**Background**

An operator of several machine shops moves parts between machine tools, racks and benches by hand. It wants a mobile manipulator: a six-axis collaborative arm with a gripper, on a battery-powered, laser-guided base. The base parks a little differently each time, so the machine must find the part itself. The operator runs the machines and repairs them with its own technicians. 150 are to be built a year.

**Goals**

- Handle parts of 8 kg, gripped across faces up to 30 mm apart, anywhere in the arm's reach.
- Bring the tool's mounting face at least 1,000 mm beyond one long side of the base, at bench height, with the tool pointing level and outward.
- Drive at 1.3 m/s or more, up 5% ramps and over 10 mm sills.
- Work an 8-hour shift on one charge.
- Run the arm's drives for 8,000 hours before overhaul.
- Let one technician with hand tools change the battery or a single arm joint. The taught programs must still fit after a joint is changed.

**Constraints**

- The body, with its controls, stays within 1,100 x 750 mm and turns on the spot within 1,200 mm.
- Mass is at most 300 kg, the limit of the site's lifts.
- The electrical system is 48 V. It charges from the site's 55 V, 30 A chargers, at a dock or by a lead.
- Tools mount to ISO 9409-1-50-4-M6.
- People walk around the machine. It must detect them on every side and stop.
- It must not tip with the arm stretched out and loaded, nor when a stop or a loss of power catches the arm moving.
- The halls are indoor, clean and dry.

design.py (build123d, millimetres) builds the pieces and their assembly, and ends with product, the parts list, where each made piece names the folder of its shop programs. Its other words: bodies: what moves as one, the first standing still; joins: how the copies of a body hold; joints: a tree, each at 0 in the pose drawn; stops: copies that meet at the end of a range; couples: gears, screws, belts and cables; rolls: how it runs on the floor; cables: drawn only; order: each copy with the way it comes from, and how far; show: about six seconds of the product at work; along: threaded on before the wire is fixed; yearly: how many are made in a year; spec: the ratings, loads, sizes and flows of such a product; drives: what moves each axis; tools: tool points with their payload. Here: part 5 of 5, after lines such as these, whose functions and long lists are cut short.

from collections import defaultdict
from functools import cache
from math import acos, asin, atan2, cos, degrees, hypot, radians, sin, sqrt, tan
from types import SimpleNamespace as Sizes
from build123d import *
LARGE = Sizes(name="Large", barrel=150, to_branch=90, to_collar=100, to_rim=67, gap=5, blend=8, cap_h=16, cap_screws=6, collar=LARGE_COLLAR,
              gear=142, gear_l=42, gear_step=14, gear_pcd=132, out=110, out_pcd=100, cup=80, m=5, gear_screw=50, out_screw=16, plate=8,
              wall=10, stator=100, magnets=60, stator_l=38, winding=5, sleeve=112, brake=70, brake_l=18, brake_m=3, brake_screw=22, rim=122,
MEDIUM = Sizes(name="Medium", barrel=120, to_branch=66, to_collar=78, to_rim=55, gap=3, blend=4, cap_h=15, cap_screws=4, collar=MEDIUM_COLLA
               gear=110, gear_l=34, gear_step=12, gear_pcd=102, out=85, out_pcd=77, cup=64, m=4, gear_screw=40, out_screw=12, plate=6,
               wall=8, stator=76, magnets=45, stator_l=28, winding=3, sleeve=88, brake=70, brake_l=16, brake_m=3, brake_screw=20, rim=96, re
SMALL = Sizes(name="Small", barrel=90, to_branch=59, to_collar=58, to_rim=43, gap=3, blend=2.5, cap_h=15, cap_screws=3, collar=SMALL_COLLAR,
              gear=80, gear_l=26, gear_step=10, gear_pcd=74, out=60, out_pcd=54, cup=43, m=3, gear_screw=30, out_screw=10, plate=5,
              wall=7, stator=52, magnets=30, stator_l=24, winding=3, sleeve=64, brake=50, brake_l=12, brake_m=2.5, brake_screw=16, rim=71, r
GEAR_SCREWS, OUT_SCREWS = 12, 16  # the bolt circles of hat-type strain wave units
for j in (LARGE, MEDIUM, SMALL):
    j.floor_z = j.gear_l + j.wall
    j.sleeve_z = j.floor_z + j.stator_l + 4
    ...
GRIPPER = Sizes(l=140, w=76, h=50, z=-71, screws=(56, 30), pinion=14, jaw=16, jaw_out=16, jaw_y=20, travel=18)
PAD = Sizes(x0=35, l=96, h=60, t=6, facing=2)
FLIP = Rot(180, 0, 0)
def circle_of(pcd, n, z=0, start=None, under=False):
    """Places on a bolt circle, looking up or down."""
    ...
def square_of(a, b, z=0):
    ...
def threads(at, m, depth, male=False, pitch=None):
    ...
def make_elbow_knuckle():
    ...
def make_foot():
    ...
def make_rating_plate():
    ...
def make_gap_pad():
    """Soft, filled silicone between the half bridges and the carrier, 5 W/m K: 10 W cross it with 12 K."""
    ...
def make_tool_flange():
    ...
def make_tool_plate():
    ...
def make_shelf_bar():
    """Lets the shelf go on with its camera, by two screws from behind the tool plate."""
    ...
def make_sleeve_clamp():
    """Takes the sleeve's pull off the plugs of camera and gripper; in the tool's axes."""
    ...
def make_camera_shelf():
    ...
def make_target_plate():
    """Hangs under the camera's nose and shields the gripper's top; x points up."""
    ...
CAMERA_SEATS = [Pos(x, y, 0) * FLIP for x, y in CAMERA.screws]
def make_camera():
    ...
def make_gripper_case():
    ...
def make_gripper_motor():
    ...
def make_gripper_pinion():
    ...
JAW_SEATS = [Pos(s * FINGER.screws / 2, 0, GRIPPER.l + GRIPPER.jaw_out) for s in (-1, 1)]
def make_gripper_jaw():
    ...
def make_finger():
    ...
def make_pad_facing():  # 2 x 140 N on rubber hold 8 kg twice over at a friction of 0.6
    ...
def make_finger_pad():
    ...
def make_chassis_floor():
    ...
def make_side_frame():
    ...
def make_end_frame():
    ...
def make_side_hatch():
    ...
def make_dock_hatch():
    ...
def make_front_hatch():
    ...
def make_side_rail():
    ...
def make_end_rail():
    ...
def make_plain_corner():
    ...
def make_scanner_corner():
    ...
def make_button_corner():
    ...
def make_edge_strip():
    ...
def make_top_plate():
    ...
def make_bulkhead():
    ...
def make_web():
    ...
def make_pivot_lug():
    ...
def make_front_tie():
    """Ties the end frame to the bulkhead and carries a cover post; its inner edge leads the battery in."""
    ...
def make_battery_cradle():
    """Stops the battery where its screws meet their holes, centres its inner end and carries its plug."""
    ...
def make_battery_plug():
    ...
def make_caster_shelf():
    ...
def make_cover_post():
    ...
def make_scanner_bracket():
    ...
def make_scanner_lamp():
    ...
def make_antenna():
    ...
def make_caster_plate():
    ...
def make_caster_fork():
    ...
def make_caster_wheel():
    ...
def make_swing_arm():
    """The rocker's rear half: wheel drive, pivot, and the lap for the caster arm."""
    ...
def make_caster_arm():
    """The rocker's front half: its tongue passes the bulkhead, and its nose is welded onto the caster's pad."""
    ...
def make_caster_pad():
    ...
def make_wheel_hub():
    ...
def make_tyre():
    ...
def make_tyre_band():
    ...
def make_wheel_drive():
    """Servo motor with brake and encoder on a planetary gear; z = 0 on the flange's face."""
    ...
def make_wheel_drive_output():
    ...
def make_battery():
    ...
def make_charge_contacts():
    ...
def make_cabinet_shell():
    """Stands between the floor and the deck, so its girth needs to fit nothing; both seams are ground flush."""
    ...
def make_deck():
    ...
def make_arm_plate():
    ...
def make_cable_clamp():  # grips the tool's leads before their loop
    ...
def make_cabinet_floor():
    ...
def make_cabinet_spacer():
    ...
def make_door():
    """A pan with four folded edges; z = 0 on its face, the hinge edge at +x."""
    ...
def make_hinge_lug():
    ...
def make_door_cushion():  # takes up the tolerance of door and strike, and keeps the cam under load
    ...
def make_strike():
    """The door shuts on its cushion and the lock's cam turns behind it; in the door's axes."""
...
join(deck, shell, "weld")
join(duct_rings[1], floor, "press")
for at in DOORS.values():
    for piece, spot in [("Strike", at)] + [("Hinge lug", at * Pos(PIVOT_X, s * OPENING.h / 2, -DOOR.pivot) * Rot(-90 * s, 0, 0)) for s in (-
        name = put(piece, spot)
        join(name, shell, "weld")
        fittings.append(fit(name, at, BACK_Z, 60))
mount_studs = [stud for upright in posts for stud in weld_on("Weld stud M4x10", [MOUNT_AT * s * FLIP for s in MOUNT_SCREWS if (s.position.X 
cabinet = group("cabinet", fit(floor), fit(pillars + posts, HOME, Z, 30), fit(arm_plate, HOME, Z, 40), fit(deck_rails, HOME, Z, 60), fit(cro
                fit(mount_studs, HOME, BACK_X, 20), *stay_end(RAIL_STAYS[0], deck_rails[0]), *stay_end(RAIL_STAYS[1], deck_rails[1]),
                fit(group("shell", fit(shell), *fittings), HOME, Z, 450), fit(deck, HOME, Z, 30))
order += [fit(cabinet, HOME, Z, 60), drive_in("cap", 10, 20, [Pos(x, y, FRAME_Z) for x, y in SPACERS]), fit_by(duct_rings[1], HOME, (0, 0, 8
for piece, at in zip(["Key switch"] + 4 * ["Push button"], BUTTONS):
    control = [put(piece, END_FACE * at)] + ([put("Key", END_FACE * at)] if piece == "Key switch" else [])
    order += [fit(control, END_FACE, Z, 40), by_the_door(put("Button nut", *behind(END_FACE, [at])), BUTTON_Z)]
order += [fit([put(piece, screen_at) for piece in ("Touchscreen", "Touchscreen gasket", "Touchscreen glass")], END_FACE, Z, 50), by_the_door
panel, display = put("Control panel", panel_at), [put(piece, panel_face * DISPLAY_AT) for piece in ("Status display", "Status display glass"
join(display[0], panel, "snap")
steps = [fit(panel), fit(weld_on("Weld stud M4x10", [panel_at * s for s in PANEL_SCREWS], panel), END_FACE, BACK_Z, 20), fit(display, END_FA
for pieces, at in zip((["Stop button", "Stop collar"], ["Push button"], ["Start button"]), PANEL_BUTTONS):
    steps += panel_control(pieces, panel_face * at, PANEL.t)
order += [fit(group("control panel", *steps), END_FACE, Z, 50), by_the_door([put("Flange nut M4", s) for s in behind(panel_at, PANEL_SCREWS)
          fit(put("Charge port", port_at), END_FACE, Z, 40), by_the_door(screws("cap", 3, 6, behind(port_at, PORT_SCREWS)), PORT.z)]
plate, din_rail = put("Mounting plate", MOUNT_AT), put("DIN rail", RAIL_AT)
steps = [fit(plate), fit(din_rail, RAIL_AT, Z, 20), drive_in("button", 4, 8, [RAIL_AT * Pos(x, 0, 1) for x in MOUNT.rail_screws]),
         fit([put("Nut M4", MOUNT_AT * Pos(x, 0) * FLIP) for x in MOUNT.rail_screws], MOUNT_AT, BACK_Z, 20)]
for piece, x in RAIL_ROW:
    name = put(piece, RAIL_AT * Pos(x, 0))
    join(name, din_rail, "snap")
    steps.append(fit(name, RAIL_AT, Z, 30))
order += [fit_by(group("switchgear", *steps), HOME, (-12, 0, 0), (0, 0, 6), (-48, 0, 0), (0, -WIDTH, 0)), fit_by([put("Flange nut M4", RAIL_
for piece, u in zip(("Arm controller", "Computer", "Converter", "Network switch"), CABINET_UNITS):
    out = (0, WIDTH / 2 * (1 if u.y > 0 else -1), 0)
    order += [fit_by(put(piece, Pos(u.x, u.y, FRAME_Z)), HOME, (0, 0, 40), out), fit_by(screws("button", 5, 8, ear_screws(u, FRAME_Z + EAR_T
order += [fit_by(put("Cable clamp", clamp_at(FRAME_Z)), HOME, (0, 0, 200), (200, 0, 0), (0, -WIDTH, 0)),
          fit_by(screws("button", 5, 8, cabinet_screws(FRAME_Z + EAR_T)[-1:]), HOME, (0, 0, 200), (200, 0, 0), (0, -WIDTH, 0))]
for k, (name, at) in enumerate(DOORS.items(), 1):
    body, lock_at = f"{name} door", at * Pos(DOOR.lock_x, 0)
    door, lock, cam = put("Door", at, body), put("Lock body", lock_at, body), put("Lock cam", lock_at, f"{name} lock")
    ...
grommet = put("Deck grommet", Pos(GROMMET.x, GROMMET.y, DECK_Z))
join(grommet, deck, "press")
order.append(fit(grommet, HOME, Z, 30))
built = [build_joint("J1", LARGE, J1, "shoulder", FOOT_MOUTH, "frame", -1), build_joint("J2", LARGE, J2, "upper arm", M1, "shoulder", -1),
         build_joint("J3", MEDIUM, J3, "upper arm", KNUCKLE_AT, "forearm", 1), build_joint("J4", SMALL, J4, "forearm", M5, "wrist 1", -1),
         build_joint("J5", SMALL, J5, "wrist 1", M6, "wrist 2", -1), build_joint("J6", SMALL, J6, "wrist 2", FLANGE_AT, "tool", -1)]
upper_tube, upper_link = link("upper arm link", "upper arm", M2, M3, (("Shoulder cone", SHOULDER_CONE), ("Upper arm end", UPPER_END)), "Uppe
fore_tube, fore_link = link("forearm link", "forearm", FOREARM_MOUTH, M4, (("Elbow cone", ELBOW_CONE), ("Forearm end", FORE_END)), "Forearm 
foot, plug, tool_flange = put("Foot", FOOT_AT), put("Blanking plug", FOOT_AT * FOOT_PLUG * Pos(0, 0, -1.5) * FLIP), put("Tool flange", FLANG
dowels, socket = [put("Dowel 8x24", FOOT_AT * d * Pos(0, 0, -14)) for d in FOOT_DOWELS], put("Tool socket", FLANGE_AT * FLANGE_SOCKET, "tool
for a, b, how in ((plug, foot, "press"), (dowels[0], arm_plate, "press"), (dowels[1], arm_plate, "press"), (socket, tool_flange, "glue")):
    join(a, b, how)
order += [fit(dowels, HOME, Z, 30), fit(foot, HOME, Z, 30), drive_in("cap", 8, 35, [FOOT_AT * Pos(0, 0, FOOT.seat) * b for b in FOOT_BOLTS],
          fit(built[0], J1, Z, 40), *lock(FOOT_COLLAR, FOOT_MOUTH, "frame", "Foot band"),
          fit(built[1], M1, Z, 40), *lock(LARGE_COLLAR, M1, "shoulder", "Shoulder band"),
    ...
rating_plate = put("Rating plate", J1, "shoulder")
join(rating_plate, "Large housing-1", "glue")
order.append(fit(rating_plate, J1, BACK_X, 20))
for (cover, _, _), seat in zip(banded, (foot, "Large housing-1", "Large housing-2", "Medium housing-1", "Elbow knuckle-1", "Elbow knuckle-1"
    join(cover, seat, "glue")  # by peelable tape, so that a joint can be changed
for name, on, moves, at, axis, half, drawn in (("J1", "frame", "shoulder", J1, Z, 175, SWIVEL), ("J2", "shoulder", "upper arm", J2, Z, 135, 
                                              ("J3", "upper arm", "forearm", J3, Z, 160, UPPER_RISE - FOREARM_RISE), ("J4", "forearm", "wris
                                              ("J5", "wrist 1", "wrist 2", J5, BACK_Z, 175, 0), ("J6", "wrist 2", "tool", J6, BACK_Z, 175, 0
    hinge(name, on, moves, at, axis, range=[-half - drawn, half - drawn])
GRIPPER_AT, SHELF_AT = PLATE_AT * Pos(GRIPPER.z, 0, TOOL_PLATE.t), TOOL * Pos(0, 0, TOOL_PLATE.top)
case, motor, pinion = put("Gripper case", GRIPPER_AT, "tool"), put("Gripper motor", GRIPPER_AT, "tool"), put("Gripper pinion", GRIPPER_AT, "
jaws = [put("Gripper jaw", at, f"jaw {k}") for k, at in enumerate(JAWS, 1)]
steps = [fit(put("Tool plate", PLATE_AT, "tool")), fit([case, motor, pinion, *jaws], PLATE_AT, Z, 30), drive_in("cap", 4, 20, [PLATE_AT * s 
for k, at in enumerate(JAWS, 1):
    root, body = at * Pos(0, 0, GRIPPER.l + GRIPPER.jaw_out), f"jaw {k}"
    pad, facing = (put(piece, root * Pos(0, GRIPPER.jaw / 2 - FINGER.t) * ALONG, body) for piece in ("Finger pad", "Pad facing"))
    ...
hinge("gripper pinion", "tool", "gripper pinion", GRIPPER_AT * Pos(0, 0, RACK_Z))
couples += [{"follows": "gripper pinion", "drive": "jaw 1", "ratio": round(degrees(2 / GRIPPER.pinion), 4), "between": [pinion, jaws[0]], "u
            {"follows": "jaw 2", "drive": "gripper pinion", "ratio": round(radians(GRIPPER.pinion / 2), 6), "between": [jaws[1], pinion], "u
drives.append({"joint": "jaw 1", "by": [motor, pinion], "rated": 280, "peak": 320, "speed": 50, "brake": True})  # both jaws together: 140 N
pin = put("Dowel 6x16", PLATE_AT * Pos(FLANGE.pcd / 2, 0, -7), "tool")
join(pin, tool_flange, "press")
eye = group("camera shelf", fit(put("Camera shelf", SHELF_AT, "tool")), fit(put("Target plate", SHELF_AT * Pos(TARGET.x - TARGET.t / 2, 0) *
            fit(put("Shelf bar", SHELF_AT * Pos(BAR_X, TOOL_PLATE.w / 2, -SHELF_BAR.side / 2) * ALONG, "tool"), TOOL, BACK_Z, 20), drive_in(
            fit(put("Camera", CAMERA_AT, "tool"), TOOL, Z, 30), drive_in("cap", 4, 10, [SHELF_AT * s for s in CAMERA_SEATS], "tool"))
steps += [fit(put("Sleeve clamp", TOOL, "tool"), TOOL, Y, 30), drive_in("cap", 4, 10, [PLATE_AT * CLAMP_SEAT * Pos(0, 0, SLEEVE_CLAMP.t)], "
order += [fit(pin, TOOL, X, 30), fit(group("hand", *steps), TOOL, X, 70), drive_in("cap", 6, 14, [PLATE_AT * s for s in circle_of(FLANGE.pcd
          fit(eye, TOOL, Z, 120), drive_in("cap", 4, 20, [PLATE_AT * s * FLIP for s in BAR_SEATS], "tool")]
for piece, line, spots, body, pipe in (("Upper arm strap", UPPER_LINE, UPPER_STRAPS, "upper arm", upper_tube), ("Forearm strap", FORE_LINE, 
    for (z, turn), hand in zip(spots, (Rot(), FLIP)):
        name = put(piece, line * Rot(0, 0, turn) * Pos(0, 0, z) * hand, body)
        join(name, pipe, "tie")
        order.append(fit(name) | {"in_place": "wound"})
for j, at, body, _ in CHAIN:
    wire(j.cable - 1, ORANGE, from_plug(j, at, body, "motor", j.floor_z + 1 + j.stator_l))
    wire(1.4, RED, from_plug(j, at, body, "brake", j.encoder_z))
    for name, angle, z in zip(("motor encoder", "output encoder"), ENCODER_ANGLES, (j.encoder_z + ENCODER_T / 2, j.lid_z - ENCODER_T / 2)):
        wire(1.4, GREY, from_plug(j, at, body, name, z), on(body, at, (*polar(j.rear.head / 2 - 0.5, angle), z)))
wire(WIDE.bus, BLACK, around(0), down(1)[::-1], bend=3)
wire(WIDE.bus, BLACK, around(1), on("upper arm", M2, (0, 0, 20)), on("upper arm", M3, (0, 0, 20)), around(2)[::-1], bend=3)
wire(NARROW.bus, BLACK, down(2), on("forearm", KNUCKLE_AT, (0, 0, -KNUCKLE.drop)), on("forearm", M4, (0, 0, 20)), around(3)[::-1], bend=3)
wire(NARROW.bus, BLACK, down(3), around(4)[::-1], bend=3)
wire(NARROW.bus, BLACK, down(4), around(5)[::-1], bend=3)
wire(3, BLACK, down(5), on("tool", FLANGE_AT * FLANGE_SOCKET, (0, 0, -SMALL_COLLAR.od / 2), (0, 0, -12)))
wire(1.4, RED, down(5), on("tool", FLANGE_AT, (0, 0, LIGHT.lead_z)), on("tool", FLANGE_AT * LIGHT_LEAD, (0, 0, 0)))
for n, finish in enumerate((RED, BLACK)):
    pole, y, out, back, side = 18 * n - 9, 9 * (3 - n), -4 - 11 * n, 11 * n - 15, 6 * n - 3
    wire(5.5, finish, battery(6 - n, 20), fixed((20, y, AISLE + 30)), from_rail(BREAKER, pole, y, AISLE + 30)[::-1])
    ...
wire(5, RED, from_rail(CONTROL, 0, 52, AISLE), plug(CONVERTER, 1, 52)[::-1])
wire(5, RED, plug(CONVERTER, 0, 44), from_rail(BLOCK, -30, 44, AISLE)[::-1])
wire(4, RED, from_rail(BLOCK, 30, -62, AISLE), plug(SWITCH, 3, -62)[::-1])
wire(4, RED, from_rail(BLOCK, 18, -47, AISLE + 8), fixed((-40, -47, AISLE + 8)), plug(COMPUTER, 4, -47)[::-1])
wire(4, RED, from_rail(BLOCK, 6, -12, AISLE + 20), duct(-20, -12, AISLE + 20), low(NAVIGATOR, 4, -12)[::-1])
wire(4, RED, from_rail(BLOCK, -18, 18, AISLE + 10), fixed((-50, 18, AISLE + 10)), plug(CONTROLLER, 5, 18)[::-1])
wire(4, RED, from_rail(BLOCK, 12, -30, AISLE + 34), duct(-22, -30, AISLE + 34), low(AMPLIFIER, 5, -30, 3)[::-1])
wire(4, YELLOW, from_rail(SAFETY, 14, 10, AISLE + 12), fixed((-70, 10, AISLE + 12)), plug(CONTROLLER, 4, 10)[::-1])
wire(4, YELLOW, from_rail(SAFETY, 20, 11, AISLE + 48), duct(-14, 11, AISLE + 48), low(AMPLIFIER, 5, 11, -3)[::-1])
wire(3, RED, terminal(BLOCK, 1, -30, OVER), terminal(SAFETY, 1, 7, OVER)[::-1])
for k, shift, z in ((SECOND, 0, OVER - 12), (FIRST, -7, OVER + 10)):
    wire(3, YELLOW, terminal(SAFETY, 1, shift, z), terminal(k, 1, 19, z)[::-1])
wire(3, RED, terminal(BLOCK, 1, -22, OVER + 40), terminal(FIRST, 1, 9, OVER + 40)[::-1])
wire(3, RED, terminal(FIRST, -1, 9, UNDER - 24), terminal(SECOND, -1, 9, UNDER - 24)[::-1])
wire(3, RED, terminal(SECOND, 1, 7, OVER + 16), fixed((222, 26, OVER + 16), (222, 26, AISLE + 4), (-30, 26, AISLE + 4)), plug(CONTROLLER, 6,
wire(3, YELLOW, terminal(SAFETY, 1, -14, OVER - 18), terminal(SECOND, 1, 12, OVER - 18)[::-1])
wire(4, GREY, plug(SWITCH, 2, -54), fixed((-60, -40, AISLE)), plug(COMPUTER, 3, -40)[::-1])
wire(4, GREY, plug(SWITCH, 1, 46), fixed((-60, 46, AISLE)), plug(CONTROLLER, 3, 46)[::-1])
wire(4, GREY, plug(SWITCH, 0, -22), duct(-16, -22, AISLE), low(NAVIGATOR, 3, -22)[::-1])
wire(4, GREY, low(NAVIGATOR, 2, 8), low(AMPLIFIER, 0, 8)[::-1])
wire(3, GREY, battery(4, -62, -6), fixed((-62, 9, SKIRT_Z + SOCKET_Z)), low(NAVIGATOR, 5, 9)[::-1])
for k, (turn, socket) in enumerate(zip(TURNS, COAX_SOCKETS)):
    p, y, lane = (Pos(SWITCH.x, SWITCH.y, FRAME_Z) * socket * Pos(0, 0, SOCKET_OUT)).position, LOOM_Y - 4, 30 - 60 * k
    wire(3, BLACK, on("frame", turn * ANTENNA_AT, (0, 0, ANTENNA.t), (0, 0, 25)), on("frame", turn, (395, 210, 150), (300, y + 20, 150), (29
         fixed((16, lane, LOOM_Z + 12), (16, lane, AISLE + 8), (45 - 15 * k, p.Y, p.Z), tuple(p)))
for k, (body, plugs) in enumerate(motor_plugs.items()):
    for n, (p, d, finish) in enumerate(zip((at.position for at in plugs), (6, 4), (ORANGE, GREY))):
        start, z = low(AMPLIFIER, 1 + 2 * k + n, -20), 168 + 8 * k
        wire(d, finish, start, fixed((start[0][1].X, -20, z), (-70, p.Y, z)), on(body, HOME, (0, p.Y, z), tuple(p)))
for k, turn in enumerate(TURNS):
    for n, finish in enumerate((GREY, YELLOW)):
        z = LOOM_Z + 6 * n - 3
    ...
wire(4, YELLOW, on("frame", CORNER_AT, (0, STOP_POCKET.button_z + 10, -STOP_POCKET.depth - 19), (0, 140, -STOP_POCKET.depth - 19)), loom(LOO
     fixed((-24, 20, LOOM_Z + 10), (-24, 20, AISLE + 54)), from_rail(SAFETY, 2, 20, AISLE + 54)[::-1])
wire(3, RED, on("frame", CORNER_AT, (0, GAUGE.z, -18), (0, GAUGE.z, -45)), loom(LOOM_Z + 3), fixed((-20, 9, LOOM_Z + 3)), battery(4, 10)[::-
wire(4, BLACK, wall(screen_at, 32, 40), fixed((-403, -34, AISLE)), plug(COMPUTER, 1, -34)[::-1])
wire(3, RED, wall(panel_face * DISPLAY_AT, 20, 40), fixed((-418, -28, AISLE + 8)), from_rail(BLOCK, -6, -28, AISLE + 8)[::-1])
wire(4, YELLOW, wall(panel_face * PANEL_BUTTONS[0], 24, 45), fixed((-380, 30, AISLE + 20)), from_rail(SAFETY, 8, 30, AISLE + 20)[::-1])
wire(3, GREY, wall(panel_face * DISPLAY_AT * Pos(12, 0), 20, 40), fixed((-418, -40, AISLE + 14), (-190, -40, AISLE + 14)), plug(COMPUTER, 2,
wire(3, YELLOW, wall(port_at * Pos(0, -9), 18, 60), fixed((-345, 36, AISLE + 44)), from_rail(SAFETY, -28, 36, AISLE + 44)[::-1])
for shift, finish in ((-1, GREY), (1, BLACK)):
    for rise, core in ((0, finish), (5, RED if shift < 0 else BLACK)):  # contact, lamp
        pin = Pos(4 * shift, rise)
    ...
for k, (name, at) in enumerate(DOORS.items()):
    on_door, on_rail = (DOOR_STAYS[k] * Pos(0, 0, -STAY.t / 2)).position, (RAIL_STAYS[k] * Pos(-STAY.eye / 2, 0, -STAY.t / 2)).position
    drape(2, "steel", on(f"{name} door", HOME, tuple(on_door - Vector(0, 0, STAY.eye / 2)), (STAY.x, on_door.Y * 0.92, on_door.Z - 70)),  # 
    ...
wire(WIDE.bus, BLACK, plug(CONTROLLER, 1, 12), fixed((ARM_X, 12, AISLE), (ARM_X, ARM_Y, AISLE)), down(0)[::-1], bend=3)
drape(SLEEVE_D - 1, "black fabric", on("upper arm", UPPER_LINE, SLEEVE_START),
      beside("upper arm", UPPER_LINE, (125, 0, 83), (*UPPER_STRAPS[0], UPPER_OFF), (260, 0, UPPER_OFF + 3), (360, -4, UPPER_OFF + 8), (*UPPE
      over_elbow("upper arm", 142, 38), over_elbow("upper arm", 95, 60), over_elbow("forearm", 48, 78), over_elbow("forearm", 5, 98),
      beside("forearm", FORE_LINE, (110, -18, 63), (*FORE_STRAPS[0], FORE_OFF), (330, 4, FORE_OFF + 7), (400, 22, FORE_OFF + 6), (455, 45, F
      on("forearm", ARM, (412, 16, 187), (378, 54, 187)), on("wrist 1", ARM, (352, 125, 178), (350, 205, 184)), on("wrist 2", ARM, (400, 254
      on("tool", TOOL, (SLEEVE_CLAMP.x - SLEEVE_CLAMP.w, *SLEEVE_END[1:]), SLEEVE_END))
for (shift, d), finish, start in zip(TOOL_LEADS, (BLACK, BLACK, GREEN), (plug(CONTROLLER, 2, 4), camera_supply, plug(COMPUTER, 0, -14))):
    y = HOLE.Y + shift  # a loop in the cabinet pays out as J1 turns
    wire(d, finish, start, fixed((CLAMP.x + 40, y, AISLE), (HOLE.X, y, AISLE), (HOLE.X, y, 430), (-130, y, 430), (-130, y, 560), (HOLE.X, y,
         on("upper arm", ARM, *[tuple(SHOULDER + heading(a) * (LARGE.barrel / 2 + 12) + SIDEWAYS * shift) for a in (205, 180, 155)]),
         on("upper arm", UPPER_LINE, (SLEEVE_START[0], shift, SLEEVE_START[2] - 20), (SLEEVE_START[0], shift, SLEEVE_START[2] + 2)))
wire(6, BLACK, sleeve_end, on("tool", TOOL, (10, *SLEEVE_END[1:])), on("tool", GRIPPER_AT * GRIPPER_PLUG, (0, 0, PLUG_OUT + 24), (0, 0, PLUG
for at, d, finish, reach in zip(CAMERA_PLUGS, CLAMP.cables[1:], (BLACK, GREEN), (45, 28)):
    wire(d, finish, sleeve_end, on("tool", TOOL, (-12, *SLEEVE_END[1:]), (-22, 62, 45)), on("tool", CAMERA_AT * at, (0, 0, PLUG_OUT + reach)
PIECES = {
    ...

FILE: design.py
    "Upper arm end": {"folder": "upper_arm_end", "material": "aluminium 6061-T6", "finish": "#f4f4f2 paint"},
    "Elbow cone": {"folder": "elbow_cone", "material": "aluminium 6061-T6", "finish": "#f4f4f2 paint"},
    "Forearm end": {"folder": "forearm_end", "material": "aluminium 6061-T6", "finish": "#f4f4f2 paint"},
    "Upper arm tube": {"folder": "upper_arm_tube", "material": "aluminium 6061-T6", "finish": "#f4f4f2 paint"},
    "Forearm tube": {"folder": "forearm_tube", "material": "aluminium 6061-T6", "finish": "#f4f4f2 paint"},
    "Foot band": {"folder": "foot_band", "material": "PA12", "finish": "#77797a paint", "flexible": True},
    "Shoulder band": {"folder": "shoulder_band", "material": "PA12", "finish": "#f4f4f2 paint", "flexible": True},
    "Upper arm ring": {"folder": "upper_arm_ring", "material": "PA12", "finish": "#6c706c paint", "flexible": True},
    "Upper arm band": {"folder": "upper_arm_band", "material": "PA12", "finish": "#f4f4f2 paint", "flexible": True},
    "Elbow band": {"folder": "elbow_band", "material": "PA12", "finish": "#f4f4f2 paint", "flexible": True},
    "Forearm ring": {"folder": "forearm_ring", "material": "PA12", "finish": "#6c706c paint", "flexible": True},
    "Wrist band": {"folder": "wrist_band", "material": "PA12", "finish": "#f4f4f2 paint", "flexible": True},
    "Light ring": {"bought": "LED strip 24 V 2 W, green, 15 x 1.5 in silicone, self-adhesive", "finish": "#a9c9a0 plastic", "material": "silicone", "grams": 7},
    "Rating plate": {"bought": "self-adhesive aluminium rating plate 85 x 55 x 0.3", "finish": "aluminium", "material": "aluminium", "grams": 4},
    "Large housing": {"folder": "large_housing", "material": "aluminium A356", "finish": "#f4f4f2 paint"},
    "Large cap": {"folder": "large_cap", "material": "PC-ABS", "finish": "#f4f4f2 plastic"},
    "Large output flange": {"folder": "large_output_flange", "material": "aluminium 6061-T6", "finish": "aluminium"},
    "Large motor housing": {"folder": "large_motor_housing", "material": "aluminium 6061-T6", "finish": "aluminium"},
    "Large rear plate": {"folder": "large_rear_plate", "material": "aluminium 6061-T6", "finish": "aluminium"},
    "Large board carrier": {"folder": "large_board_carrier", "material": "aluminium 6061-T6", "finish": "aluminium"},
    "Large motor shaft": {"folder": "large_motor_shaft", "material": "alloy steel 42CrMo4", "finish": "steel"},
    "Large cable tube": {"folder": "large_cable_tube", "material": "stainless steel 304", "finish": "stainless steel"},
    "Large flexspline": {"bought": "strain wave reducer size 32, 120:1, hollow, with crossed roller bearing", "finish": "blackened steel", "material": "steel", "grams": 1400},
    "Large circular spline": {"bought": "strain wave reducer size 32, 120:1, hollow, with crossed roller bearing", "finish": "steel", "material": "steel", "grams": 1400, "threads": threads(circle_of(LARGE.out_pcd, OUT_SCREWS, under=True), LARGE.m, 2 * LARGE.m + 1)},
    "Large wave generator": {"bought": "strain wave reducer size 32, 120:1, hollow, with crossed roller bearing", "finish": "steel", "material": "steel", "grams": 330},
    "Large stator": {"bought": "frameless servo motor 48 V 890 W 3.5 N m, 18 slots, 16 poles", "finish": "copper", "material": "steel", "grams": 1250},
    "Large rotor": {"bought": "frameless servo motor 48 V 890 W 3.5 N m, 18 slots, 16 poles", "finish": "dark grey paint", "material": "steel", "grams": 400},
    "Large brake": {"bought": "spring-applied brake 24 V 3 N m", "finish": "zinc steel", "material": "steel", "grams": 340, "threads": threads(circle_of(LARGE.rear.head_pcd, 2, LARGE.encoder_z), 2, 5)},
    "Large brake disc": {"bought": "spring-applied brake 24 V 3 N m", "finish": "steel", "material": "steel", "grams": 45},
    "J1 brake": {"bought": "spring-applied brake 24 V, set to 0.3 N m", "finish": "zinc steel", "material": "steel", "grams": 340, "threads": threads(circle_of(LARGE.rear.head_pcd, 2, LARGE.encoder_z), 2, 5)},
    "J1 brake disc": {"bought": "spring-applied brake 24 V, set to 0.3 N m", "finish": "steel", "material": "steel", "grams": 45},
    "Large output seal": {"bought": "rotary lip seal with rim, size 32", "finish": "black rubber", "material": "rubber NBR"},
    "Large O-ring": {"bought": "ORING 143.7x1.5"},
    "Large lead bush": {"bought": "silicone cable sleeve 8 x 9", "finish": "black rubber", "material": "silicone"},
    "Medium housing": {"folder": "medium_housing", "material": "aluminium A356", "finish": "#f4f4f2 paint"},
    "Medium cap": {"folder": "medium_cap", "material": "PC-ABS", "finish": "#f4f4f2 plastic"},
    "Medium output flange": {"folder": "medium_output_flange", "material": "aluminium 6061-T6", "finish": "aluminium"},
    "Medium motor housing": {"folder": "medium_motor_housing", "material": "aluminium 6061-T6", "finish": "aluminium"},
    "Medium rear plate": {"folder": "medium_rear_plate", "material": "aluminium 6061-T6", "finish": "aluminium"},
    "Medium board carrier": {"folder": "medium_board_carrier", "material": "aluminium 6061-T6", "finish": "aluminium"},
    "Medium motor shaft": {"folder": "medium_motor_shaft", "material": "alloy steel 42CrMo4", "finish": "steel"},
    "Medium cable tube": {"folder": "medium_cable_tube", "material": "stainless steel 304", "finish": "stainless steel"},
    "Medium flexspline": {"bought": "strain wave reducer size 25, 120:1, hollow, with crossed roller bearing", "finish": "blackened steel", "material": "steel", "grams": 690},
    "Medium circular spline": {"bought": "strain wave reducer size 25, 120:1, hollow, with crossed roller bearing", "finish": "steel", "material": "steel", "grams": 610, "threads": threads(circle_of(MEDIUM.out_pcd, OUT_SCREWS, under=True), MEDIUM.m, 2 * MEDIUM.m + 1)},
    "Medium wave generator": {"bought": "strain wave reducer size 25, 120:1, hollow, with crossed roller bearing", "finish": "steel", "material": "steel", "grams": 170},
    "Medium stator": {"bought": "frameless servo motor 48 V 660 W 1.75 N m, 18 slots, 16 poles", "finish": "copper", "material": "steel", "grams": 560},
    "Medium rotor": {"bought": "frameless servo motor 48 V 660 W 1.75 N m, 18 slots, 16 poles", "finish": "dark grey paint", "material": "steel", "grams": 110},
    "Medium brake": {"bought": "spring-applied brake 24 V 1.5 N m", "finish": "zinc steel", "material": "steel", "grams": 295, "threads": threads(circle_of(MEDIUM.rear.head_pcd, 2, MEDIUM.encoder_z), 2, 5)},
    "Medium brake disc": {"bought": "spring-applied brake 24 V 1.5 N m", "finish": "steel", "material": "steel", "grams": 40},
    "Medium output seal": {"bought": "rotary lip seal with rim, size 25", "finish": "black rubber", "material": "rubber NBR"},
    "Medium O-ring": {"bought": "ORING 113.7x1.5"},
    "Medium lead bush": {"bought": "silicone cable sleeve 7 x 9", "finish": "black rubber", "material": "silicone"},
    "Small housing": {"folder": "small_housing", "material": "aluminium A356", "finish": "#f4f4f2 paint"},
    "Small cap": {"folder": "small_cap", "material": "PC-ABS", "finish": "#f4f4f2 plastic"},
    "Small output flange": {"folder": "small_output_flange", "material": "aluminium 6061-T6", "finish": "aluminium"},
    "Small motor housing": {"folder": "small_motor_housing", "material": "aluminium 6061-T6", "finish": "aluminium"},
    "Small rear plate": {"folder": "small_rear_plate", "material": "aluminium 6061-T6", "finish": "aluminium"},
    "Small board carrier": {"folder": "small_board_carrier", "material": "aluminium 6061-T6", "finish": "aluminium"},
    "Small motor shaft": {"folder": "small_motor_shaft", "material": "alloy steel 42CrMo4", "finish": "steel"},
    "Small cable tube": {"folder": "small_cable_tube", "material": "stainless steel 304", "finish": "stainless steel"},
    "Small flexspline": {"bought": "strain wave reducer size 17, 120:1, hollow, with crossed roller bearing", "finish": "blackened steel", "material": "steel", "grams": 290},
    "Small circular spline": {"bought": "strain wave reducer size 17, 120:1, hollow, with crossed roller bearing", "finish": "steel", "material": "steel", "grams": 250, "threads": threads(circle_of(SMALL.out_pcd, OUT_SCREWS, under=True), SMALL.m, 2 * SMALL.m + 1)},
    "Small wave generator": {"bought": "strain wave reducer size 17, 120:1, hollow, with crossed roller bearing", "finish": "steel", "material": "steel", "grams": 60},
    "Small stator": {"bought": "frameless servo motor 48 V 200 W 0.54 N m, 18 slots, 16 poles", "finish": "copper", "material": "steel", "grams": 210},
    "Small rotor": {"bought": "frameless servo motor 48 V 200 W 0.54 N m, 18 slots, 16 poles", "finish": "dark grey paint", "material": "steel", "grams": 34},
    "Small brake": {"bought": "spring-applied brake 24 V 0.6 N m", "finish": "zinc steel", "material": "steel", "grams": 115, "threads": threads(circle_of(SMALL.rear.head_pcd, 2, SMALL.encoder_z), 2, 5)},
    "Small brake disc": {"bought": "spring-applied brake 24 V 0.6 N m", "finish": "steel", "material": "steel", "grams": 22},
    "Small output seal": {"bought": "rotary lip seal with rim, size 17", "finish": "black rubber", "material": "rubber NBR"},
    "Small O-ring": {"bought": "ORING 83.7x1.5"},
    "Small lead bush": {"bought": "silicone cable sleeve 5 x 9", "finish": "black rubber", "material": "silicone"},
    "Large driver board": {"folder": "large_driver_board", "material": "FR4", "finish": "green plastic"},
    "Gap pad": {"folder": "gap_pad", "material": "silicone", "finish": "grey rubber"},
    "Large bearing inner ring": {"bought": "ball bearing 6806-2RS 30 x 42 x 7", "finish": "steel", "material": "steel"},
    "Large bearing outer ring": {"bought": "ball bearing 6806-2RS 30 x 42 x 7", "finish": "steel", "material": "steel"},
    "Large shim": {"bought": "shim ring 37.5 x 41.8, 0.7 to 0.9 in steps of 0.02", "finish": "steel", "material": "steel"},
    "Large shaft seal": {"bought": "shaft seal 30 x 37 x 4", "finish": "black rubber", "material": "rubber NBR"},
    "Large tube seal": {"bought": "shaft seal 20 x 28 x 4", "finish": "black rubber", "material": "rubber NBR"},
    "Large tube liner": {"bought": "push-in cable bushing for a hole of 18", "finish": "black plastic", "material": "PA6"},
    "Large cable guide": {"folder": "large_cable_guide", "material": "acetal (POM)", "finish": "white plastic"},
    "Large tube bearing inner ring": {"bought": "ball bearing 6704-2Z 20 x 27 x 4", "finish": "steel", "material": "steel"},
    "Large tube bearing outer ring": {"bought": "ball bearing 6704-2Z 20 x 27 x 4", "finish": "steel", "material": "steel"},
    "Large motor encoder": {"bought": "magnetic ring encoder, bore 26", "finish": "green plastic", "material": "FR4", "grams": 8},
    "Large motor encoder ring": {"bought": "magnetic ring encoder, bore 26", "finish": "dark grey paint", "material": "steel"},
    "Large output encoder": {"bought": "absolute magnetic ring encoder 19 bit, press-on hub with a sprung tolerance ring and a puller lip, bore 20", "finish": "green plastic", "material": "FR4", "grams": 8},
    "Large output encoder ring": {"bought": "absolute magnetic ring encoder 19 bit, press-on hub with a sprung tolerance ring and a puller lip, bore 20", "finish": "dark grey paint", "material": "steel"},
    "Small driver board": {"folder": "small_driver_board", "material": "FR4", "finish": "green plastic"},
    "Small bearing inner ring": {"bought": "BEARING 6804"},
    "Small bearing outer ring": {"bought": "BEARING 6804"},
    "Small shim": {"bought": "shim ring 27.5 x 31.8, 0.7 to 0.9 in steps of 0.02", "finish": "steel", "material": "steel"},
    "Small shaft seal": {"bought": "shaft seal 20 x 27 x 4", "finish": "black rubber", "material": "rubber NBR"},
    "Small tube seal": {"bought": "shaft seal 12 x 18 x 4", "finish": "black rubber", "material": "rubber NBR"},
    "Small tube liner": {"bought": "push-in cable bushing for a hole of 10", "finish": "black plastic", "material": "PA6"},
    "Small cable guide": {"folder": "small_cable_guide", "material": "acetal (POM)", "finish": "white plastic"},
    "Small tube bearing inner ring": {"bought": "ball bearing 6701-2Z 12 x 18 x 4", "finish": "steel", "material": "steel"},
    "Small tube bearing outer ring": {"bought": "ball bearing 6701-2Z 12 x 18 x 4", "finish": "steel", "material": "steel"},
    "Small motor encoder": {"bought": "magnetic ring encoder, bore 16", "finish": "green plastic", "material": "FR4", "grams": 5},
    "Small motor encoder ring": {"bought": "magnetic ring encoder, bore 16", "finish": "dark grey paint", "material": "steel"},
    "Small output encoder": {"bought": "absolute magnetic ring encoder 19 bit, press-on hub with a sprung tolerance ring and a puller lip, bore 12", "finish": "green plastic", "material": "FR4", "grams": 5},
    "Small output encoder ring": {"bought": "absolute magnetic ring encoder 19 bit, press-on hub with a sprung tolerance ring and a puller lip, bore 12", "finish": "dark grey paint", "material": "steel"},
    "Blanking plug": {"bought": "blanking plug 16", "finish": "black rubber", "material": "rubber EPDM"},
    "Upper arm strap": {"bought": "hook-and-loop strap 18 x 500 with buckle", "finish": "#1546c8 plastic", "material": "fabric", "grams": 10},
    "Forearm strap": {"bought": "hook-and-loop strap 18 x 400 with buckle", "finish": "#1546c8 plastic", "material": "fabric", "grams": 8},
    "Tool flange": {"folder": "tool_flange", "material": "aluminium 6061-T6", "finish": "aluminium"},
    "Tool plate": {"folder": "tool_plate", "material": "aluminium 6061-T6", "finish": "aluminium"},
    "Camera shelf": {"folder": "camera_shelf", "material": "aluminium 6061-T6", "finish": "black paint"},
    "Shelf bar": {"folder": "shelf_bar", "material": "aluminium 6061-T6", "finish": "aluminium"},
    "Target plate": {"folder": "target_plate", "material": "aluminium 6061-T6", "finish": "#8a8c80 paint"},
    "Finger": {"folder": "finger", "material": "aluminium 6061-T6", "finish": "aluminium"},
    "Finger pad": {"folder": "finger_pad", "material": "aluminium 6061-T6", "finish": "black paint"},
    "Tool socket": {"bought": "panel socket M8, 4 poles, 30 V 3 A, with screw cap", "finish": "nickel", "material": "brass", "grams": 8},
    "Sleeve clamp": {"bought": "cushioned cable clamp 21 on a steel tab", "finish": "black plastic", "material": "steel", "grams": 25},
    "Camera": {"bought": "3D camera 24 V with projector, Ethernet", "finish": "black paint", "material": "aluminium", "grams": 750, "threads": threads(CAMERA_SEATS, 4, 7)},
    "Gripper case": {"bought": "servo motor gripper 24 V, 140 N a jaw, with power-off brake, parallel jaws on rack and pinion", "finish": "#c4c6c4 paint", "material": "aluminium", "grams": 520, "threads": threads([s * FLIP for s in square_of(*GRIPPER.screws[::-1])], 4, 9)},
    "Gripper motor": {"bought": "servo motor gripper 24 V, 140 N a jaw, with power-off brake, parallel jaws on rack and pinion", "finish": "steel", "material": "steel", "grams": 230},
    "Gripper pinion": {"bought": "servo motor gripper 24 V, 140 N a jaw, with power-off brake, parallel jaws on rack and pinion", "finish": "steel", "material": "steel", "grams": 27},
    "Gripper jaw": {"bought": "servo motor gripper 24 V, 140 N a jaw, with power-off brake, parallel jaws on rack and pinion", "finish": "steel", "material": "steel", "grams": 70, "threads": threads(JAW_SEATS, 4, 9)},
    "Dowel 8x24": {"bought": "ISO2338 8x24"},
    "Dowel 6x16": {"bought": "ISO2338 6x16"},
    "Dowel 4x10": {"bought": "ISO2338 4x10"},
    "Button screw M4x6": {"bought": "ISO7380 M4x6"},
    "Button screw M4x8": {"bought": "ISO7380 M4x8"},
    "Button screw M4x10": {"bought": "ISO7380 M4x10"},
    "Button screw M4x14": {"bought": "ISO7380 M4x14"},
    "Button screw M5x8": {"bought": "ISO7380 M5x8"},
    "Button screw M5x12": {"bought": "ISO7380 M5x12"},
    "Button screw M8x12": {"bought": "ISO7380 M8x12"},
    "Button screw M8x20": {"bought": "ISO7380 M8x20"},
    "Screw M2x6": {"bought": "ISO4762 M2x6"},
    "Screw M2.5x16": {"bought": "ISO4762 M2.5x16"},
    "Screw M3x6": {"bought": "ISO4762 M3x6"},
    "Screw M3x8": {"bought": "ISO4762 M3x8"},
    "Screw M3x10": {"bought": "ISO4762 M3x10"},
    "Screw M3x12": {"bought": "ISO4762 M3x12"},
    "Screw M3x18": {"bought": "ISO4762 M3x18"},
    "Screw M3x20": {"bought": "ISO4762 M3x20"},
    "Screw M3x22": {"bought": "ISO4762 M3x22"},
    "Screw M3x30": {"bought": "ISO4762 M3x30"},
    "Screw M4x6": {"bought": "ISO4762 M4x6"},
    "Screw M4x10": {"bought": "ISO4762 M4x10"},
    "Screw M4x12": {"bought": "ISO4762 M4x12"},
    "Screw M4x14": {"bought": "ISO4762 M4x14"},
    "Screw M4x20": {"bought": "ISO4762 M4x20"},
    "Screw M4x40": {"bought": "ISO4762 M4x40"},
    "Screw M5x8": {"bought": "ISO4762 M5x8"},
    "Screw M5x10": {"bought": "ISO4762 M5x10"},
    "Screw M5x12": {"bought": "ISO4762 M5x12"},
    "Screw M5x16": {"bought": "ISO4762 M5x16"},
    "Screw M5x50": {"bought": "ISO4762 M5x50"},
    "Screw M6x8": {"bought": "ISO4762 M6x8"},
    "Screw M6x14": {"bought": "ISO4762 M6x14"},
    "Screw M6x20": {"bought": "ISO4762 M6x20"},
    "Screw M8x25": {"bought": "ISO4762 M8x25"},
    "Screw M8x35": {"bought": "ISO4762 M8x35"},
    "Screw M8x60": {"bought": "ISO4762 M8x60"},
    "Screw M10x20": {"bought": "ISO4762 M10x20"},
    "Sunk screw M3x10": {"bought": "ISO10642 M3x10"},
    "Sunk screw M4x12": {"bought": "ISO10642 M4x12"},
    "Sunk screw M5x16": {"bought": "ISO10642 M5x16"},
    "Sunk screw M5x20": {"bought": "ISO10642 M5x20"},
}

def copies(name, piece):
    return [at * piece for at in places[name]]


if __name__ == "__main__":
    assembly = Compound(children=[
        *copies("Chassis floor", make_chassis_floor()),  # Chassis floor
        *copies("Bulkhead", make_bulkhead()),  # Bulkhead
        *copies("Web", make_web()),  # Web
        *copies("Pivot lug", make_pivot_lug()),  # Pivot lug
        *copies("Caster shelf", make_caster_shelf()),  # Caster shelf
        *copies("Front tie", make_front_tie()),  # Front tie
        *copies("Battery cradle", make_battery_cradle()),  # Battery cradle
        *copies("Cover post", make_cover_post()),  # Cover post
        *copies("End frame", make_end_frame()),  # End frame
        *copies("Side frame", make_side_frame()),  # Side frame
        *copies("Top plate", make_top_plate()),  # Top plate
        *copies("Scanner bracket", make_scanner_bracket()),  # Scanner bracket
        *copies("Swing arm", make_swing_arm()),  # Swing arm
        *copies("Caster arm", make_caster_arm()),  # Caster arm
        *copies("Caster pad", make_caster_pad()),  # Caster pad
        *copies("Side rail", make_side_rail()),  # Side rail
        *copies("End rail", make_end_rail()),  # End rail
        *copies("Side hatch", make_side_hatch()),  # Side hatch
        *copies("Dock hatch", make_dock_hatch()),  # Dock hatch
        *copies("Front hatch", make_front_hatch()),  # Front hatch
        *copies("Scanner corner", make_scanner_corner()),  # Scanner corner
        *copies("Plain corner", make_plain_corner()),  # Plain corner
        *copies("Button corner", make_button_corner()),  # Button corner
        *copies("Pivot boss", make_pivot_boss()),  # Pivot boss
        *copies("Pivot pin", make_pivot_pin()),  # Pivot pin
        *copies("Wheel hub", make_wheel_hub()),  # Wheel hub
        *copies("Cabinet spacer", make_cabinet_spacer()),  # Cabinet spacer
        *copies("Edge strip", make_edge_strip()),  # Edge strip
        *copies("Tyre", make_tyre()),  # Tyre
        *copies("Tyre band", make_tyre_band()),  # Tyre band
        *copies("Caster plate", make_caster_plate()),  # Caster plate
        *copies("Caster fork", make_caster_fork()),  # Caster fork
        *copies("Caster wheel", make_caster_wheel()),  # Caster wheel
        *copies("Wheel drive", make_wheel_drive()),  # Wheel drive
        *copies("Wheel drive output", make_wheel_drive_output()),  # Wheel drive output
        *copies("Battery", make_battery()),  # Battery
        *copies("Battery plug", make_battery_plug()),  # Battery plug
        *copies("Wheel amplifier", make_wheel_amplifier()),  # Wheel amplifier
        *copies("Navigation controller", make_navigation_controller()),  # Navigation controller
        *copies("Charge contacts", make_charge_contacts()),  # Charge contacts
        *copies("Duct grommet", make_duct_grommet()),  # Duct grommet
        *copies("Loom grommet", make_loom_grommet()),  # Loom grommet
        *copies("Floor grommet", make_floor_grommet()),  # Floor grommet
        *copies("Laser scanner", make_laser_scanner()),  # Laser scanner
        *copies("Scanner lamp", make_scanner_lamp()),  # Scanner lamp
        *copies("Antenna", make_antenna()),  # Antenna
        *copies("Battery gauge", make_battery_gauge()),  # Battery gauge
        *copies("Insert M4", make_insert_m4()),  # Insert M4
        *copies("Cabinet floor", make_cabinet_floor()),  # Cabinet floor
        *copies("Arm plate", make_arm_plate()),  # Arm plate
        *copies("Hinge lug", make_hinge_lug()),  # Hinge lug
        *copies("Strike", make_strike()),  # Strike
        *copies("Deck", make_deck()),  # Deck
        *copies("Pillar", make_pillar()),  # Pillar
        *copies("Post", make_post()),  # Post
        *copies("Deck rail", make_deck_rail()),  # Deck rail
        *copies("Cross rail", make_cross_rail()),  # Cross rail
        *copies("Cabinet shell", make_cabinet_shell()),  # Cabinet shell
        *copies("Door", make_door()),  # Door
        *copies("Hinge bush", make_hinge_bush()),  # Hinge bush
        *copies("Mounting plate", make_mounting_plate()),  # Mounting plate
        *copies("Control panel", make_control_panel()),  # Control panel
        *copies("DIN rail", make_din_rail()),  # DIN rail
        *copies("Main breaker", make_main_breaker()),  # Main breaker
        *copies("Control breaker", make_control_breaker()),  # Control breaker
        *copies("Contactor", make_contactor()),  # Contactor
        *copies("Safety controller", make_safety_controller()),  # Safety controller
        *copies("Terminal block", make_terminal_block()),  # Terminal block
        *copies("Arm controller", make_arm_controller()),  # Arm controller
        *copies("Computer", make_computer()),  # Computer
        *copies("Converter", make_converter()),  # Converter
        *copies("Network switch", make_network_switch()),  # Network switch
        *copies("Fan", make_fan()),  # Fan
        *copies("Touchscreen", make_touchscreen()),  # Touchscreen
        *copies("Touchscreen gasket", make_touchscreen_gasket()),  # Touchscreen gasket
        *copies("Touchscreen glass", make_touchscreen_glass()),  # Touchscreen glass
        *copies("Status display", make_status_display()),  # Status display
        *copies("Status display glass", make_status_display_glass()),  # Status display glass
        *copies("Stop button", make_stop_button()),  # Stop button
        *copies("Stop collar", make_stop_collar()),  # Stop collar
        *copies("Corner stop collar", make_corner_stop_collar()),  # Corner stop collar
        *copies("Push button", make_push_button()),  # Push button
        *copies("Start button", make_start_button()),  # Start button
        *copies("Key switch", make_key_switch()),  # Key switch
        *copies("Key", make_key()),  # Key
        *copies("Button nut", make_button_nut()),  # Button nut
        *copies("Charge port", make_charge_port()),  # Charge port
        *copies("Lock body", make_lock_body()),  # Lock body
        *copies("Lock cam", make_lock_cam()),  # Lock cam
        *copies("Lock nut", make_lock_nut()),  # Lock nut
        *copies("Deck grommet", make_deck_grommet()),  # Deck grommet
        *copies("Weld stud M4x10", make_weld_stud_m4x10()),  # Weld stud M4x10
        *copies("Weld stud M4x30", make_weld_stud_m4x30()),  # Weld stud M4x30
        *copies("Weld nut M8", make_weld_nut_m8()),  # Weld nut M8
        *copies("Cable clamp", make_cable_clamp()),  # Cable clamp
        *copies("Stay eye", make_stay_eye()),  # Stay eye
        *copies("Door cushion", make_door_cushion()),  # Door cushion
        *copies("Pad facing", make_pad_facing()),  # Pad facing
        *copies("Sealing screw M3x10", make_sealing_screw_m3x10()),  # Sealing screw M3x10
        *copies("Nut M4", make_nut_m4()),  # Nut M4
        *copies("Flange nut M4", make_flange_nut_m4()),  # Flange nut M4
        *copies("Foot", make_foot()),  # Foot
        *copies("Elbow knuckle", make_elbow_knuckle()),  # Elbow knuckle
        *copies("Shoulder cone", make_shoulder_cone()),  # Shoulder cone
        *copies("Upper arm end", make_upper_arm_end()),  # Upper arm end
        *copies("Elbow cone", make_elbow_cone()),  # Elbow cone
        *copies("Forearm end", make_forearm_end()),  # Forearm end
        *copies("Upper arm tube", make_upper_arm_tube()),  # Upper arm tube
        *copies("Forearm tube", make_forearm_tube()),  # Forearm tube
        *copies("Foot band", make_foot_band()),  # Foot band
        *copies("Shoulder band", make_shoulder_band()),  # Shoulder band
        *copies("Upper arm ring", make_upper_arm_ring()),  # Upper arm ring
        *copies("Upper arm band", make_upper_arm_band()),  # Upper arm band
        *copies("Elbow band", make_elbow_band()),  # Elbow band
        *copies("Forearm ring", make_forearm_ring()),  # Forearm ring
        *copies("Wrist band", make_wrist_band()),  # Wrist band
        *copies("Light ring", make_light_ring()),  # Light ring
        *copies("Rating plate", make_rating_plate()),  # Rating plate
        *copies("Large housing", make_large_housing()),  # Large housing
        *copies("Large cap", make_large_cap()),  # Large cap
        *copies("Large output flange", make_large_output_flange()),  # Large output flange
        *copies("Large motor housing", make_large_motor_housing()),  # Large motor housing
        *copies("Large rear plate", make_large_rear_plate()),  # Large rear plate
        *copies("Large board carrier", make_large_board_carrier()),  # Large board carrier
        *copies("Large motor shaft", make_large_motor_shaft()),  # Large motor shaft
        *copies("Large cable tube", make_large_cable_tube()),  # Large cable tube
        *copies("Large flexspline", make_large_flexspline()),  # Large flexspline
        *copies("Large circular spline", make_large_circular_spline()),  # Large circular spline
        *copies("Large wave generator", make_large_wave_generator()),  # Large wave generator
        *copies("Large stator", make_large_stator()),  # Large stator
        *copies("Large rotor", make_large_rotor()),  # Large rotor
        *copies("Large brake", make_large_brake()),  # Large brake
        *copies("Large brake disc", make_large_brake_disc()),  # Large brake disc
        *copies("J1 brake", make_j1_brake()),  # J1 brake
        *copies("J1 brake disc", make_j1_brake_disc()),  # J1 brake disc
        *copies("Large output seal", make_large_output_seal()),  # Large output seal
        *copies("Large O-ring", make_large_o_ring()),  # Large O-ring
        *copies("Large lead bush", make_large_lead_bush()),  # Large lead bush
        *copies("Medium housing", make_medium_housing()),  # Medium housing
        *copies("Medium cap", make_medium_cap()),  # Medium cap
        *copies("Medium output flange", make_medium_output_flange()),  # Medium output flange
        *copies("Medium motor housing", make_medium_motor_housing()),  # Medium motor housing
        *copies("Medium rear plate", make_medium_rear_plate()),  # Medium rear plate
        *copies("Medium board carrier", make_medium_board_carrier()),  # Medium board carrier
        *copies("Medium motor shaft", make_medium_motor_shaft()),  # Medium motor shaft
        *copies("Medium cable tube", make_medium_cable_tube()),  # Medium cable tube
        *copies("Medium flexspline", make_medium_flexspline()),  # Medium flexspline
        *copies("Medium circular spline", make_medium_circular_spline()),  # Medium circular spline
        *copies("Medium wave generator", make_medium_wave_generator()),  # Medium wave generator
        *copies("Medium stator", make_medium_stator()),  # Medium stator
        *copies("Medium rotor", make_medium_rotor()),  # Medium rotor
        *copies("Medium brake", make_medium_brake()),  # Medium brake
        *copies("Medium brake disc", make_medium_brake_disc()),  # Medium brake disc
        *copies("Medium output seal", make_medium_output_seal()),  # Medium output seal
        *copies("Medium O-ring", make_medium_o_ring()),  # Medium O-ring
        *copies("Medium lead bush", make_medium_lead_bush()),  # Medium lead bush
        *copies("Small housing", make_small_housing()),  # Small housing
        *copies("Small cap", make_small_cap()),  # Small cap
        *copies("Small output flange", make_small_output_flange()),  # Small output flange
        *copies("Small motor housing", make_small_motor_housing()),  # Small motor housing
        *copies("Small rear plate", make_small_rear_plate()),  # Small rear plate
        *copies("Small board carrier", make_small_board_carrier()),  # Small board carrier
        *copies("Small motor shaft", make_small_motor_shaft()),  # Small motor shaft
        *copies("Small cable tube", make_small_cable_tube()),  # Small cable tube
        *copies("Small flexspline", make_small_flexspline()),  # Small flexspline
        *copies("Small circular spline", make_small_circular_spline()),  # Small circular spline
        *copies("Small wave generator", make_small_wave_generator()),  # Small wave generator
        *copies("Small stator", make_small_stator()),  # Small stator
        *copies("Small rotor", make_small_rotor()),  # Small rotor
        *copies("Small brake", make_small_brake()),  # Small brake
        *copies("Small brake disc", make_small_brake_disc()),  # Small brake disc
        *copies("Small output seal", make_small_output_seal()),  # Small output seal
        *copies("Small O-ring", make_small_o_ring()),  # Small O-ring
        *copies("Small lead bush", make_small_lead_bush()),  # Small lead bush
        *copies("Large driver board", make_large_driver_board()),  # Large driver board
        *copies("Gap pad", make_gap_pad()),  # Gap pad
        *copies("Large bearing inner ring", make_large_bearing_inner_ring()),  # Large bearing inner ring
        *copies("Large bearing outer ring", make_large_bearing_outer_ring()),  # Large bearing outer ring
        *copies("Large shim", make_large_shim()),  # Large shim
        *copies("Large shaft seal", make_large_shaft_seal()),  # Large shaft seal
        *copies("Large tube seal", make_large_tube_seal()),  # Large tube seal
        *copies("Large tube liner", make_large_tube_liner()),  # Large tube liner
        *copies("Large cable guide", make_large_cable_guide()),  # Large cable guide
        *copies("Large tube bearing inner ring", make_large_tube_bearing_inner_ring()),  # Large tube bearing inner ring
        *copies("Large tube bearing outer ring", make_large_tube_bearing_outer_ring()),  # Large tube bearing outer ring
        *copies("Large motor encoder", make_large_motor_encoder()),  # Large motor encoder
        *copies("Large motor encoder ring", make_large_motor_encoder_ring()),  # Large motor encoder ring
        *copies("Large output encoder", make_large_output_encoder()),  # Large output encoder
        *copies("Large output encoder ring", make_large_output_encoder_ring()),  # Large output encoder ring
        *copies("Small driver board", make_small_driver_board()),  # Small driver board
        *copies("Small bearing inner ring", make_small_bearing_inner_ring()),  # Small bearing inner ring
        *copies("Small bearing outer ring", make_small_bearing_outer_ring()),  # Small bearing outer ring
        *copies("Small shim", make_small_shim()),  # Small shim
        *copies("Small shaft seal", make_small_shaft_seal()),  # Small shaft seal
        *copies("Small tube seal", make_small_tube_seal()),  # Small tube seal
        *copies("Small tube liner", make_small_tube_liner()),  # Small tube liner
        *copies("Small cable guide", make_small_cable_guide()),  # Small cable guide
        *copies("Small tube bearing inner ring", make_small_tube_bearing_inner_ring()),  # Small tube bearing inner ring
        *copies("Small tube bearing outer ring", make_small_tube_bearing_outer_ring()),  # Small tube bearing outer ring
        *copies("Small motor encoder", make_small_motor_encoder()),  # Small motor encoder
        *copies("Small motor encoder ring", make_small_motor_encoder_ring()),  # Small motor encoder ring
        *copies("Small output encoder", make_small_output_encoder()),  # Small output encoder
        *copies("Small output encoder ring", make_small_output_encoder_ring()),  # Small output encoder ring
        *copies("Blanking plug", make_blanking_plug()),  # Blanking plug
        *copies("Upper arm strap", make_upper_arm_strap()),  # Upper arm strap
        *copies("Forearm strap", make_forearm_strap()),  # Forearm strap
        *copies("Tool flange", make_tool_flange()),  # Tool flange
        *copies("Tool plate", make_tool_plate()),  # Tool plate
        *copies("Camera shelf", make_camera_shelf()),  # Camera shelf
        *copies("Shelf bar", make_shelf_bar()),  # Shelf bar
        *copies("Target plate", make_target_plate()),  # Target plate
        *copies("Finger", make_finger()),  # Finger
        *copies("Finger pad", make_finger_pad()),  # Finger pad
        *copies("Tool socket", make_tool_socket()),  # Tool socket
        *copies("Sleeve clamp", make_sleeve_clamp()),  # Sleeve clamp
        *copies("Camera", make_camera()),  # Camera
        *copies("Gripper case", make_gripper_case()),  # Gripper case
        *copies("Gripper motor", make_gripper_motor()),  # Gripper motor
        *copies("Gripper pinion", make_gripper_pinion()),  # Gripper pinion
        *copies("Gripper jaw", make_gripper_jaw()),  # Gripper jaw
        *copies("Dowel 8x24", make_dowel_8x24()),  # Dowel 8x24
        *copies("Dowel 6x16", make_dowel_6x16()),  # Dowel 6x16
        *copies("Dowel 4x10", make_dowel_4x10()),  # Dowel 4x10
        *copies("Button screw M4x6", button_screw(4, 6)),  # Button screw M4x6
        *copies("Button screw M4x8", button_screw(4, 8)),  # Button screw M4x8
        *copies("Button screw M4x10", button_screw(4, 10)),  # Button screw M4x10
        *copies("Button screw M4x14", button_screw(4, 14)),  # Button screw M4x14
        *copies("Button screw M5x8", button_screw(5, 8)),  # Button screw M5x8
        *copies("Button screw M5x12", button_screw(5, 12)),  # Button screw M5x12
        *copies("Button screw M8x12", button_screw(8, 12)),  # Button screw M8x12
        *copies("Button screw M8x20", button_screw(8, 20)),  # Button screw M8x20
        *copies("Screw M2x6", cap_screw(2, 6)),  # Screw M2x6
        *copies("Screw M2.5x16", cap_screw(2.5, 16)),  # Screw M2.5x16
        *copies("Screw M3x6", cap_screw(3, 6)),  # Screw M3x6
        *copies("Screw M3x8", cap_screw(3, 8)),  # Screw M3x8
        *copies("Screw M3x10", cap_screw(3, 10)),  # Screw M3x10
        *copies("Screw M3x12", cap_screw(3, 12)),  # Screw M3x12
        *copies("Screw M3x18", cap_screw(3, 18)),  # Screw M3x18
        *copies("Screw M3x20", cap_screw(3, 20)),  # Screw M3x20
        *copies("Screw M3x22", cap_screw(3, 22)),  # Screw M3x22
        *copies("Screw M3x30", cap_screw(3, 30)),  # Screw M3x30
        *copies("Screw M4x6", cap_screw(4, 6)),  # Screw M4x6
        *copies("Screw M4x10", cap_screw(4, 10)),  # Screw M4x10
        *copies("Screw M4x12", cap_screw(4, 12)),  # Screw M4x12
        *copies("Screw M4x14", cap_screw(4, 14)),  # Screw M4x14
        *copies("Screw M4x20", cap_screw(4, 20)),  # Screw M4x20
        *copies("Screw M4x40", cap_screw(4, 40)),  # Screw M4x40
        *copies("Screw M5x8", cap_screw(5, 8)),  # Screw M5x8
        *copies("Screw M5x10", cap_screw(5, 10)),  # Screw M5x10
        *copies("Screw M5x12", cap_screw(5, 12)),  # Screw M5x12
        *copies("Screw M5x16", cap_screw(5, 16)),  # Screw M5x16
        *copies("Screw M5x50", cap_screw(5, 50)),  # Screw M5x50
        *copies("Screw M6x8", cap_screw(6, 8)),  # Screw M6x8
        *copies("Screw M6x14", cap_screw(6, 14)),  # Screw M6x14
        *copies("Screw M6x20", cap_screw(6, 20)),  # Screw M6x20
        *copies("Screw M8x25", cap_screw(8, 25)),  # Screw M8x25
        *copies("Screw M8x35", cap_screw(8, 35)),  # Screw M8x35
        *copies("Screw M8x60", cap_screw(8, 60)),  # Screw M8x60
        *copies("Screw M10x20", cap_screw(10, 20)),  # Screw M10x20
        *copies("Sunk screw M3x10", sunk_screw(3, 10)),  # Sunk screw M3x10
        *copies("Sunk screw M4x12", sunk_screw(4, 12)),  # Sunk screw M4x12
        *copies("Sunk screw M5x16", sunk_screw(5, 16)),  # Sunk screw M5x16
        *copies("Sunk screw M5x20", sunk_screw(5, 20)),  # Sunk screw M5x20
    ])

product = {
    "name": "Mobile manipulator",
    "yearly": 150,
    "pieces": PIECES,
    "bodies": bodies,
    "joins": joins,
    "joints": joints,
    "stops": stops,
    "couples": couples,
    "drives": drives,
    "tools": [{"on": case, "at": point(GRIPPER_AT, 0, 0, GRIPPER.l + GRIPPER.jaw_out + PAD.x0 + PAD.l / 2), "payload_kg": 8}],
    "rolls": {"along": list(X), "wheels": rolling},
    "cables": cables,
    "order": order,
    "show": [
        {"move": {"roll": 300, "J1": -20, "J2": -15, "J3": -25, "J4": 40}, "seconds": 1.5},
        {"move": {"J1": -85, "J2": 15, "J3": -55, "J4": 40, "J5": -20, "jaw 1": 6}, "seconds": 1.5},
        {"move": {"jaw 1": -12}, "seconds": 0.5},
        {"move": {"J1": 0, "J2": -15, "J3": -25, "J4": 40, "J5": 40, "J6": 90}, "seconds": 1.5},
        {"move": {"roll": 0, "J2": 0, "J3": 0, "J4": 0, "J5": 0, "J6": 0, "jaw 1": 0}, "seconds": 1.5},
    ],
    "spec": {
        "size": [None, None, None],
        "grams": 250000,
        "volts": 48,
        "run_hours": 8,  # 1.9 kWh at about 200 W
        "mates": [[tool_flange, "PCD 50"]],
    },
}
